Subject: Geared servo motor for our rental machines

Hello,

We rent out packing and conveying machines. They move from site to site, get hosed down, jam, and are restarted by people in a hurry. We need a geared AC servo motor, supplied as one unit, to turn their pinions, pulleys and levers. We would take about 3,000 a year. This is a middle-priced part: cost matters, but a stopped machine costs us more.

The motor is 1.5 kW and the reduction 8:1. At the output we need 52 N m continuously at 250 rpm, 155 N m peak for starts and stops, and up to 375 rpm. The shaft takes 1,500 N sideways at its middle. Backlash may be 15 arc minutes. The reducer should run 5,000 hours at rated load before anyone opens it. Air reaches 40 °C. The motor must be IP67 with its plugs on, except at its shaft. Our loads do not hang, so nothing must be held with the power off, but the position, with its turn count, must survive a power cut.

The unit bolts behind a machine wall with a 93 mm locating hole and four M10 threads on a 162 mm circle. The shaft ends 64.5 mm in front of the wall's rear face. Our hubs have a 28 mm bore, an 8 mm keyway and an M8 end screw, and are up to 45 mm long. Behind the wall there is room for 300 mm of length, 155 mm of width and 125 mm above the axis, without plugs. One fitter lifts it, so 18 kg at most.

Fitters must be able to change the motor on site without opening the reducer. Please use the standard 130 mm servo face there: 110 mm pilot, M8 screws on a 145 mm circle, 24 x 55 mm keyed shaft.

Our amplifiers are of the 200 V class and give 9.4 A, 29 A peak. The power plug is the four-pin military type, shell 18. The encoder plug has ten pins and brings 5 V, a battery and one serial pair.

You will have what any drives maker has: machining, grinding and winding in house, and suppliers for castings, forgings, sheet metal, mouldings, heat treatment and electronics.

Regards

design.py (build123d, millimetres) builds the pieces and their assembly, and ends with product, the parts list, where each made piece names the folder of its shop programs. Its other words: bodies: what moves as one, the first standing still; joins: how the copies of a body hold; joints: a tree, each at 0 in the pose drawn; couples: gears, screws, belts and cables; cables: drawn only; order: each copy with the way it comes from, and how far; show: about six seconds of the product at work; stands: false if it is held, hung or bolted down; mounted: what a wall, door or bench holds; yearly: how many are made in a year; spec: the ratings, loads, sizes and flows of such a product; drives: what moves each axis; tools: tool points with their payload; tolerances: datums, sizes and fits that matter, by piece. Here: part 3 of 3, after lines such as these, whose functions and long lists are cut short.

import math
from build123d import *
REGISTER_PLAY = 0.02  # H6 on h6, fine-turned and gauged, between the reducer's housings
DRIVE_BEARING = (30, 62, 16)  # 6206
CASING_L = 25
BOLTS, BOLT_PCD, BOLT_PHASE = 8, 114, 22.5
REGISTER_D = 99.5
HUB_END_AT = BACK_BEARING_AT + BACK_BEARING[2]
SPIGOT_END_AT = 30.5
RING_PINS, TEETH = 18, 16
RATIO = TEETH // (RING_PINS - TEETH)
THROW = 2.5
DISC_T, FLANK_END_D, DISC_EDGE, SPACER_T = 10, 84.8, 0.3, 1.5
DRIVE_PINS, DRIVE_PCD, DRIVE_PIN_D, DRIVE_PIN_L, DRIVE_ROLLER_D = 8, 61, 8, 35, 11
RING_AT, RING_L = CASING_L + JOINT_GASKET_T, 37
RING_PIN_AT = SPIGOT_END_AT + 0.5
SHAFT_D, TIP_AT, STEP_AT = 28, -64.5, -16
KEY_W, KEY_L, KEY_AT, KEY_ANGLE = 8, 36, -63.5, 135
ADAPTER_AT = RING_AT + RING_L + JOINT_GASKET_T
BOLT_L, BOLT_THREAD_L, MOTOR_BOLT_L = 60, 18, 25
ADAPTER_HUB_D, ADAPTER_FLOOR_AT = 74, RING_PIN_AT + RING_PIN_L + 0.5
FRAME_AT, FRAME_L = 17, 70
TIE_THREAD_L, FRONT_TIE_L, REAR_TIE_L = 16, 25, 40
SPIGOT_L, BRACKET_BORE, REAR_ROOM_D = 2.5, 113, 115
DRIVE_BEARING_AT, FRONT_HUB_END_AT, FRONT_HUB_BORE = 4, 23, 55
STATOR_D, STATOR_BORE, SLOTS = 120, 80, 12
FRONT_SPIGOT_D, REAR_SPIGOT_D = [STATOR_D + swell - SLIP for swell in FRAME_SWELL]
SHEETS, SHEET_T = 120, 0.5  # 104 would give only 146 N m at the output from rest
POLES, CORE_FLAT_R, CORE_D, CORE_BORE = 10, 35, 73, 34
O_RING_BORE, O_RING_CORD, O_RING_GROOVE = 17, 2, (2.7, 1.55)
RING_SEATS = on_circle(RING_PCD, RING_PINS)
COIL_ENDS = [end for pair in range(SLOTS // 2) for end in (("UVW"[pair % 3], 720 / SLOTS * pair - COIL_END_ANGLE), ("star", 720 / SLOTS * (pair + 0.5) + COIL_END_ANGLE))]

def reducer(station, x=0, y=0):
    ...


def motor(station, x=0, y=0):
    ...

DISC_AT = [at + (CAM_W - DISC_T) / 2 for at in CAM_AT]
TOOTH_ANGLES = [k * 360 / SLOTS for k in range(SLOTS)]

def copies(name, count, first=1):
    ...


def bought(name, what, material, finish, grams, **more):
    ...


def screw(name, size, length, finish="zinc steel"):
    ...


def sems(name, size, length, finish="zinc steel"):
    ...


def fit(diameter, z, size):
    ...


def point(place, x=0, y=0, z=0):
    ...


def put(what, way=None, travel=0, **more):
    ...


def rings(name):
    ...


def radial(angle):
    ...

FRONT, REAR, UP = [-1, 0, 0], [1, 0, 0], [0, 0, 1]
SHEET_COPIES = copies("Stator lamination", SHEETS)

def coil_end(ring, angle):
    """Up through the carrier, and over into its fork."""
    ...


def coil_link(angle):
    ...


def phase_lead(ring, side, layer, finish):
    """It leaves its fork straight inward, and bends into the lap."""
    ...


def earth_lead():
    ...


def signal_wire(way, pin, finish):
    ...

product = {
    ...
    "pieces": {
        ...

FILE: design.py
        **bought("Receptacle gasket", "flange gasket for a shell 18 receptacle, 0.8 mm", "rubber NBR", "black rubber", 0.5),
        **bought("Signal receptacle", "sealed encoder receptacle of the CM10 kind, 10 pins, square flange", "zinc", "nickel", 20),
        **bought("Signal gasket", "flange gasket for the encoder receptacle, 0.8 mm", "rubber NBR", "black rubber", 0.4),
        **bought("Board connector", "JST PH header S5B-PH-K", "PA6", "white plastic", 0.4),
        **bought("Board plug", "JST PH plug PHR-5 with crimp contacts", "PA6", "white plastic", 0.3),
        **bought("Earth terminal", "bare ring terminal 1.5 mm2, M4", "copper, tinned", "tin", 1.2),
        **bought("Lead sleeve", "silicone rubber sleeving 11 x 14, cut 9 long", "silicone", "white rubber", 0.6),
        "Box O-ring": {"bought": f"ORING {O_RING_BORE}x{O_RING_CORD}", "finish": "black rubber"},
        # These three have no room for a spring washer and are set with medium threadlocker.
        **screw("Housing bolt", 8, BOLT_L, "blackened steel"),
        **screw("Front frame screw", 5, FRONT_TIE_L),
        **screw("Motor bolt", 8, MOTOR_BOLT_L, "blackened steel"),
        **sems("Bearing cover screw", 4, 10),
        **sems("Encoder cover screw", 4, 14),
        **sems("Hub screw", 3, 10),
        **sems("Rear frame screw", 5, REAR_TIE_L),
        **sems("Earth screw", 4, 8),
        **sems("Receptacle screw", 3, 10),
        **sems("Box screw", 3, 8),
        **sems("Board screw", 3, 8),
        **sems("Signal screw", 3, 8),
    },
    # Rollers, roller cages and the disc spacer turn loosely; each is listed with the body that carries it
    "bodies": {
        "housing": ["Output casing-1"],
        "output": ["Output shaft-1", "Output key-1", "Seal collar-1", "Bearing spacer-1", "Front bearing inner-1", "Back bearing inner-1", "Pilot bearing outer-1",
                   *copies("Output pin", DRIVE_PINS), *copies("Output roller", DRIVE_PINS)],
        "rotor": ["Motor shaft-1", "Motor key-1", "Rotor core-1", *copies("Magnet", POLES), "Rotor banding-1", "Drive bearing inner-1", "Tail bearing inner-1", "Circlip 30-1",
                  "Encoder hub-1", "Hub screw-1", "Code disc-1", "Turn magnet-1", "Input shaft-1", "Input bearing inner-1", "Circlip 40-1", "Eccentric-1", "Eccentric key-1",
                  *copies("Roller cage", 2), *copies("End plate", 2), "Pilot bearing inner-1", "Circlip 17-1"],
        "front disc": ["Cycloid disc-1"],
        "rear disc": ["Cycloid disc-2"],
    },
    # Inner rings (k5), seals, the sleeve and the keys (P9) are drawn at their nominal sizes; their tolerances give the press
    # The metal joints of the motor (brackets on the frame, bearing cover) are closed with liquid gasket, which is not drawn
    # The reducer is filled with grease for life, and the motor's shaft goes into its socket with paste against fretting; neither is drawn
    "joins": [
        *[[f"{name} inner-1", shaft, "press"] for name, shaft in (("Front bearing", "Output shaft-1"), ("Back bearing", "Output shaft-1"),
                                                                  ("Input bearing", "Input shaft-1"), ("Drive bearing", "Motor shaft-1"), ("Tail bearing", "Motor shaft-1"))],
        ["Pilot bearing outer-1", "Output shaft-1", "press"],
        ["Input bearing outer-1", "Adapter-1", "press"],
        ["Eccentric-1", "Input shaft-1", "press"],
        ["Output key-1", "Output shaft-1", "press"],
        *[[pin, "Output shaft-1", "press"] for pin in copies("Output pin", DRIVE_PINS)],
        ["Output seal-1", "Output casing-1", "press"],
        ["Input seal-1", "Adapter-1", "press"],
        ["Motor seal-1", "Bearing cover-1", "press"],
        ["Lead sleeve-1", "Rear bracket-1", "press"],
        *[[a, b, "glue"] for a, b in zip(SHEET_COPIES, SHEET_COPIES[1:])],  # self-bonding varnish
        *[[sheet, "Frame-1", "press"] for sheet in SHEET_COPIES],  # the frame is shrunk on, over a film of epoxy that is not drawn
        *[[liner, f"Coil-{k + 1}", "glue"] for k, liner in enumerate(copies("Slot liner", SLOTS))],  # impregnating varnish
        *[[half, SHEET_COPIES[0 if k < SLOTS else -1], "glue"] for k, half in enumerate(copies("Tooth insulator", 2 * SLOTS))],  # impregnating varnish
        *[[f"Coil-{k % SLOTS + 1}", half, "linked"] for k, half in enumerate(copies("Tooth insulator", 2 * SLOTS))],
        *[["Ring carrier-1", half, "glue"] for half in copies("Tooth insulator", SLOTS, SLOTS + 1)],
        *[[ring, "Ring carrier-1", "glue"] for ring in ("Star ring-1", "Bus ring U-1", "Bus ring V-1", "Bus ring W-1")],
        ["Rotor core-1", "Motor shaft-1", "press"],
        *[[magnet, holder, "glue"] for magnet in copies("Magnet", POLES) for holder in ("Rotor core-1", "Rotor banding-1")],
        ["Code disc-1", "Encoder hub-1", "glue"],
        ["Turn magnet-1", "Encoder hub-1", "glue"],
        ["Board connector-1", "Encoder board-1", "solder"],
        ["Board plug-1", "Board connector-1", "press"],
        *[[contact, "Power receptacle-1", "press"] for contact in copies("Power contact", 4)],
    ],
    "joints": [
        {"name": "output", "type": "hinge", "on": "housing", "moves": "output", "at": point(reducer(HUB_END_AT / 2)), "axis": REAR},
        {"name": "rotor", "type": "hinge", "on": "housing", "moves": "rotor", "at": point(motor(DRIVE_BEARING_AT + DRIVE_BEARING[2] / 2)), "axis": REAR},
        {"name": "front disc", "type": "hinge", "on": "rotor", "moves": "front disc", "at": point(reducer(DISC_AT[0] + DISC_T / 2, 0, THROW)), "axis": REAR},
        {"name": "rear disc", "type": "hinge", "on": "rotor", "moves": "rear disc", "at": point(reducer(DISC_AT[1] + DISC_T / 2, 0, -THROW)), "axis": REAR},
    ],
    "couples": [
        {"follows": "rotor", "drive": "output", "ratio": -RATIO, "between": ["Cycloid disc-1", "Output roller-3"]},
        {"follows": "front disc", "drive": "output", "ratio": RATIO + 1, "between": ["Cycloid disc-1", "Output roller-1"]},
        {"follows": "rear disc", "drive": "output", "ratio": RATIO + 1, "between": ["Cycloid disc-2", "Output roller-5"]},
    ],
    # 7.2 N m rated and 24.8 peak at the rotor, through 8:1 at 90 %, which the rollers reach on their running film (85 % from rest, which sets the peak); 3000 rpm at the rotor
    "drives": [{"joint": "output", "by": [SHEET_COPIES[SHEETS // 2], "Rotor core-1"], "rated": 52, "peak": 169, "speed": 2250, "brake": False}],
    # An actuator has no payload; this is the weight that rated torque holds on a radius of 100 mm, hung on the shaft
    "tools": [{"on": "Output shaft-1", "at": point(reducer((TIP_AT + STEP_AT) / 2)), "payload_kg": 50}],
    # Power: the amplifier in its cabinet (200 to 240 V three-phase, breaker, overload trip, dynamic brake, safe torque off) gives 9.4 A rated and 29 A peak
    #   to pins A, B, C of the power receptacle; 1.5 mm2 ETFE leads run to the forks of the U, V, W rings, and 0.9 mm wire from these through the coils to the star ring.
    # Earth: pin D, by a 1.5 mm2 lead to its own screw in the rear bracket.
    # Encoder: 5 V 0.1 A and ground, the 3.6 V backup battery and one RS-485 pair, from the amplifier through the signal receptacle and the plug to J1 of the board.
    #   The code disc's angle to the poles is measured on the finished motor and stored on the board, whose thermistor trips the amplifier at 105 C.
    # There is no brake and no fan.
    "cables": [
        phase_lead("U", -1, 1, "red plastic"),
        phase_lead("V", 1, -1, "white plastic"),
        phase_lead("W", 1, 1, "black plastic"),
        earth_lead(),
        *[coil_end(*end) for end in COIL_ENDS],
        *[coil_link(angle + 180 / SLOTS) for angle in TOOTH_ANGLES[::2]],
        *[signal_wire(way, pin, colour + " plastic") for way, (pin, colour) in enumerate(((8, "white"), (9, "blue"), (4, "orange"), (5, "black"), (1, "red")))],
    ],
    "order": [
        {"group": "input shaft", "steps": [put("Input shaft-1"), put(rings("Input bearing"), REAR, 20), put("Circlip 40-1", REAR, 10)]},
        {"group": "ring", "steps": [
            put("Ring housing-1"),
            *[put(roller, path=[[0, -x / 3, -y / 3], [-50, 0, 0]]) for roller, (x, y) in zip(copies("Ring roller", RING_PINS), RING_SEATS)],
            put(copies("Ring pin", RING_PINS), FRONT, 45)]},
        {"group": "carrier", "steps": [
            put("Output shaft-1"), put(copies("Output pin", DRIVE_PINS), REAR, 15), put(rings("Pilot bearing"), REAR, 40), put(rings("Back bearing"), FRONT, 100), put("Bearing spacer-1", FRONT, 80)]},
        {"group": "output end", "steps": [
            put("Output casing-1"), put("@carrier", REAR, 100), put(rings("Front bearing"), FRONT, 80),
            put("Seal collar-1", FRONT, 70), put("Output seal-1", FRONT, 70), put("Output key-1", radial(KEY_ANGLE), 12)]},
        {"group": "rotor", "steps": [
            put("Motor shaft-1"), put("Rotor core-1", REAR, 103), *[put(magnet, radial(k * 360 / POLES), 10) for k, magnet in enumerate(copies("Magnet", POLES))],
            put("Rotor banding-1", in_place="wound"), put(rings("Tail bearing"), REAR, 35)]},
        {"group": "bearing cover", "steps": [put("Bearing cover-1"), put("Motor seal-1", REAR, 12)]},
        {"group": "front end", "steps": [
            put("Front bracket-1"), put("@rotor", REAR, 85), put(rings("Drive bearing"), FRONT, 80), put("Circlip 30-1", FRONT, 65), put("@bearing cover", FRONT, 65),
            put(copies("Bearing cover screw", 3), FRONT, 20), put("Motor key-1", radial(0), 10)]},
        {"group": "rear end", "steps": [put("Rear bracket-1"), put("Lead sleeve-1", UP, 12), put("Earth terminal-1", FRONT, 25), put("Earth screw-1", FRONT, 30), put("Wave washer-1", FRONT, 30)]},
        {"group": "hub", "steps": [put("Encoder hub-1"), put(["Code disc-1", "Turn magnet-1"], REAR, 5)]},
        {"group": "board", "steps": [put("Encoder board-1"), put("Board connector-1", REAR, 8)]},
        {"group": "encoder cover", "steps": [put("Encoder cover-1"), put("Signal gasket-1", UP, 5), put("Signal receptacle-1", UP, 15), put(copies("Signal screw", 4), UP, 15)]},
        {"group": "motor", "steps": [
            put(SHEET_COPIES[0]), *[put(sheet, REAR, 2) for sheet in SHEET_COPIES[1:]],
            put(copies("Slot liner", SLOTS), REAR, 68), put(copies("Tooth insulator", SLOTS), FRONT, 10), put(copies("Tooth insulator", SLOTS, SLOTS + 1), REAR, 10), put(copies("Coil", SLOTS), in_place="wound"),
            put("Ring carrier-1", REAR, 8), put(["Star ring-1", "Bus ring U-1", "Bus ring V-1", "Bus ring W-1"], REAR, 6), put("Frame-1", FRONT, 78),
            put("@front end", FRONT, 118), put(copies("Front frame screw", 4), FRONT, 40), put("@rear end", REAR, 45), put(copies("Rear frame screw", 4), REAR, 45),
            put("Box O-ring-1", UP, 5), put("Connector box-1", UP, 10), put(copies("Box screw", 4), UP, 25), put("Receptacle gasket-1", UP, 5),
            put(["Power receptacle-1", *copies("Power contact", 4)], UP, 15), put(copies("Receptacle screw", 4), UP, 30),
            put("@hub", REAR, 25), put("Hub screw-1", REAR, 25), put("@board", REAR, 10), put(copies("Board screw", 3), REAR, 15),
            put("Cover gasket-1", REAR, 35), put("Board plug-1", UP, 8), put("@encoder cover", REAR, 35), put(copies("Encoder cover screw", 4), REAR, 50)]},
        put("Adapter-1"),
        put("@input shaft", REAR, 95),

        put("Bore circlip-1", REAR, 15),
        put("Input seal-1", FRONT, 50),
        put("Joint gasket-2", FRONT, 40),
        put("@ring", FRONT, 45),
        put("End plate-2", FRONT, 40),
        put("Eccentric key-1", path=[[0, 6, 0], [-40, 0, 0]]),
        put("Cycloid disc-2", FRONT, 40),
        put("Roller cage-2", FRONT, 40),
        put("Eccentric-1", FRONT, 40),
        put("Disc spacer-1", FRONT, 30),
        put("Roller cage-1", FRONT, 30),
        put("Cycloid disc-1", FRONT, 30),
        put("End plate-1", FRONT, 20),
        put("Circlip 17-1", FRONT, 12),
        put(copies("Output roller", DRIVE_PINS), FRONT, 40),
        put("Joint gasket-1", FRONT, 10),
        put("@output end", FRONT, 40),
        put(copies("Housing bolt", BOLTS), FRONT, 85),
        put("@motor", REAR, 60),
        put(copies("Motor bolt", 4), REAR, 138),
    ],
    "show": [{"move": {"output": 360}, "seconds": 3}, {"move": {"output": 180}, "seconds": 1.5}, {"move": {"output": 270}, "seconds": 1}, {"move": {"output": 0}, "seconds": 1.5}],
    "spec": {
        "grams": 15700,  # an estimate: 8 kg of motor and about 7.7 kg of reducer
        "size": [339, 137, 179.5],
        "volts": 200,
        "watts": 1500,
        "ip": 67,  # of the motor, with its plugs on
        "loads": [{"joint": "output", "newton_metres": 155}, {"on": "Output shaft-1", "newtons": 1500, "way": [0, 0, -1], "at": point(reducer((TIP_AT + STEP_AT) / 2))}],
        "mates": [["Output casing-1", "PCD 162"], ["Output shaft-1", "M8"]],
    },
    # Registers and spigots are drawn at the middle of their bands.
    "tolerances": {
        "Output casing": {"features": [fit(REGISTER_D - REGISTER_PLAY, (CASING_L + SPIGOT_END_AT) / 2, "js6")]},
        "Ring housing": {"features": [fit(REGISTER_D, (RING_PIN_AT - RING_AT) / 2, "JS6"), fit(REGISTER_D - REGISTER_PLAY, (ADAPTER_AT + ADAPTER_FLOOR_AT) / 2 - RING_AT, "js6")]},
        "Adapter": {"features": [fit(REGISTER_D, (ADAPTER_FLOOR_AT - ADAPTER_AT) / 2, "JS6")]},
        "Front bracket": {"features": [fit(FRONT_SPIGOT_D, FRAME_AT + SPIGOT_L / 2, "js6")]},
        "Rear bracket": {"features": [fit(REAR_SPIGOT_D, -SPIGOT_L / 2, "js6")]},
    },
    "stands": False,
    "mounted": ["Output casing-1"],
}
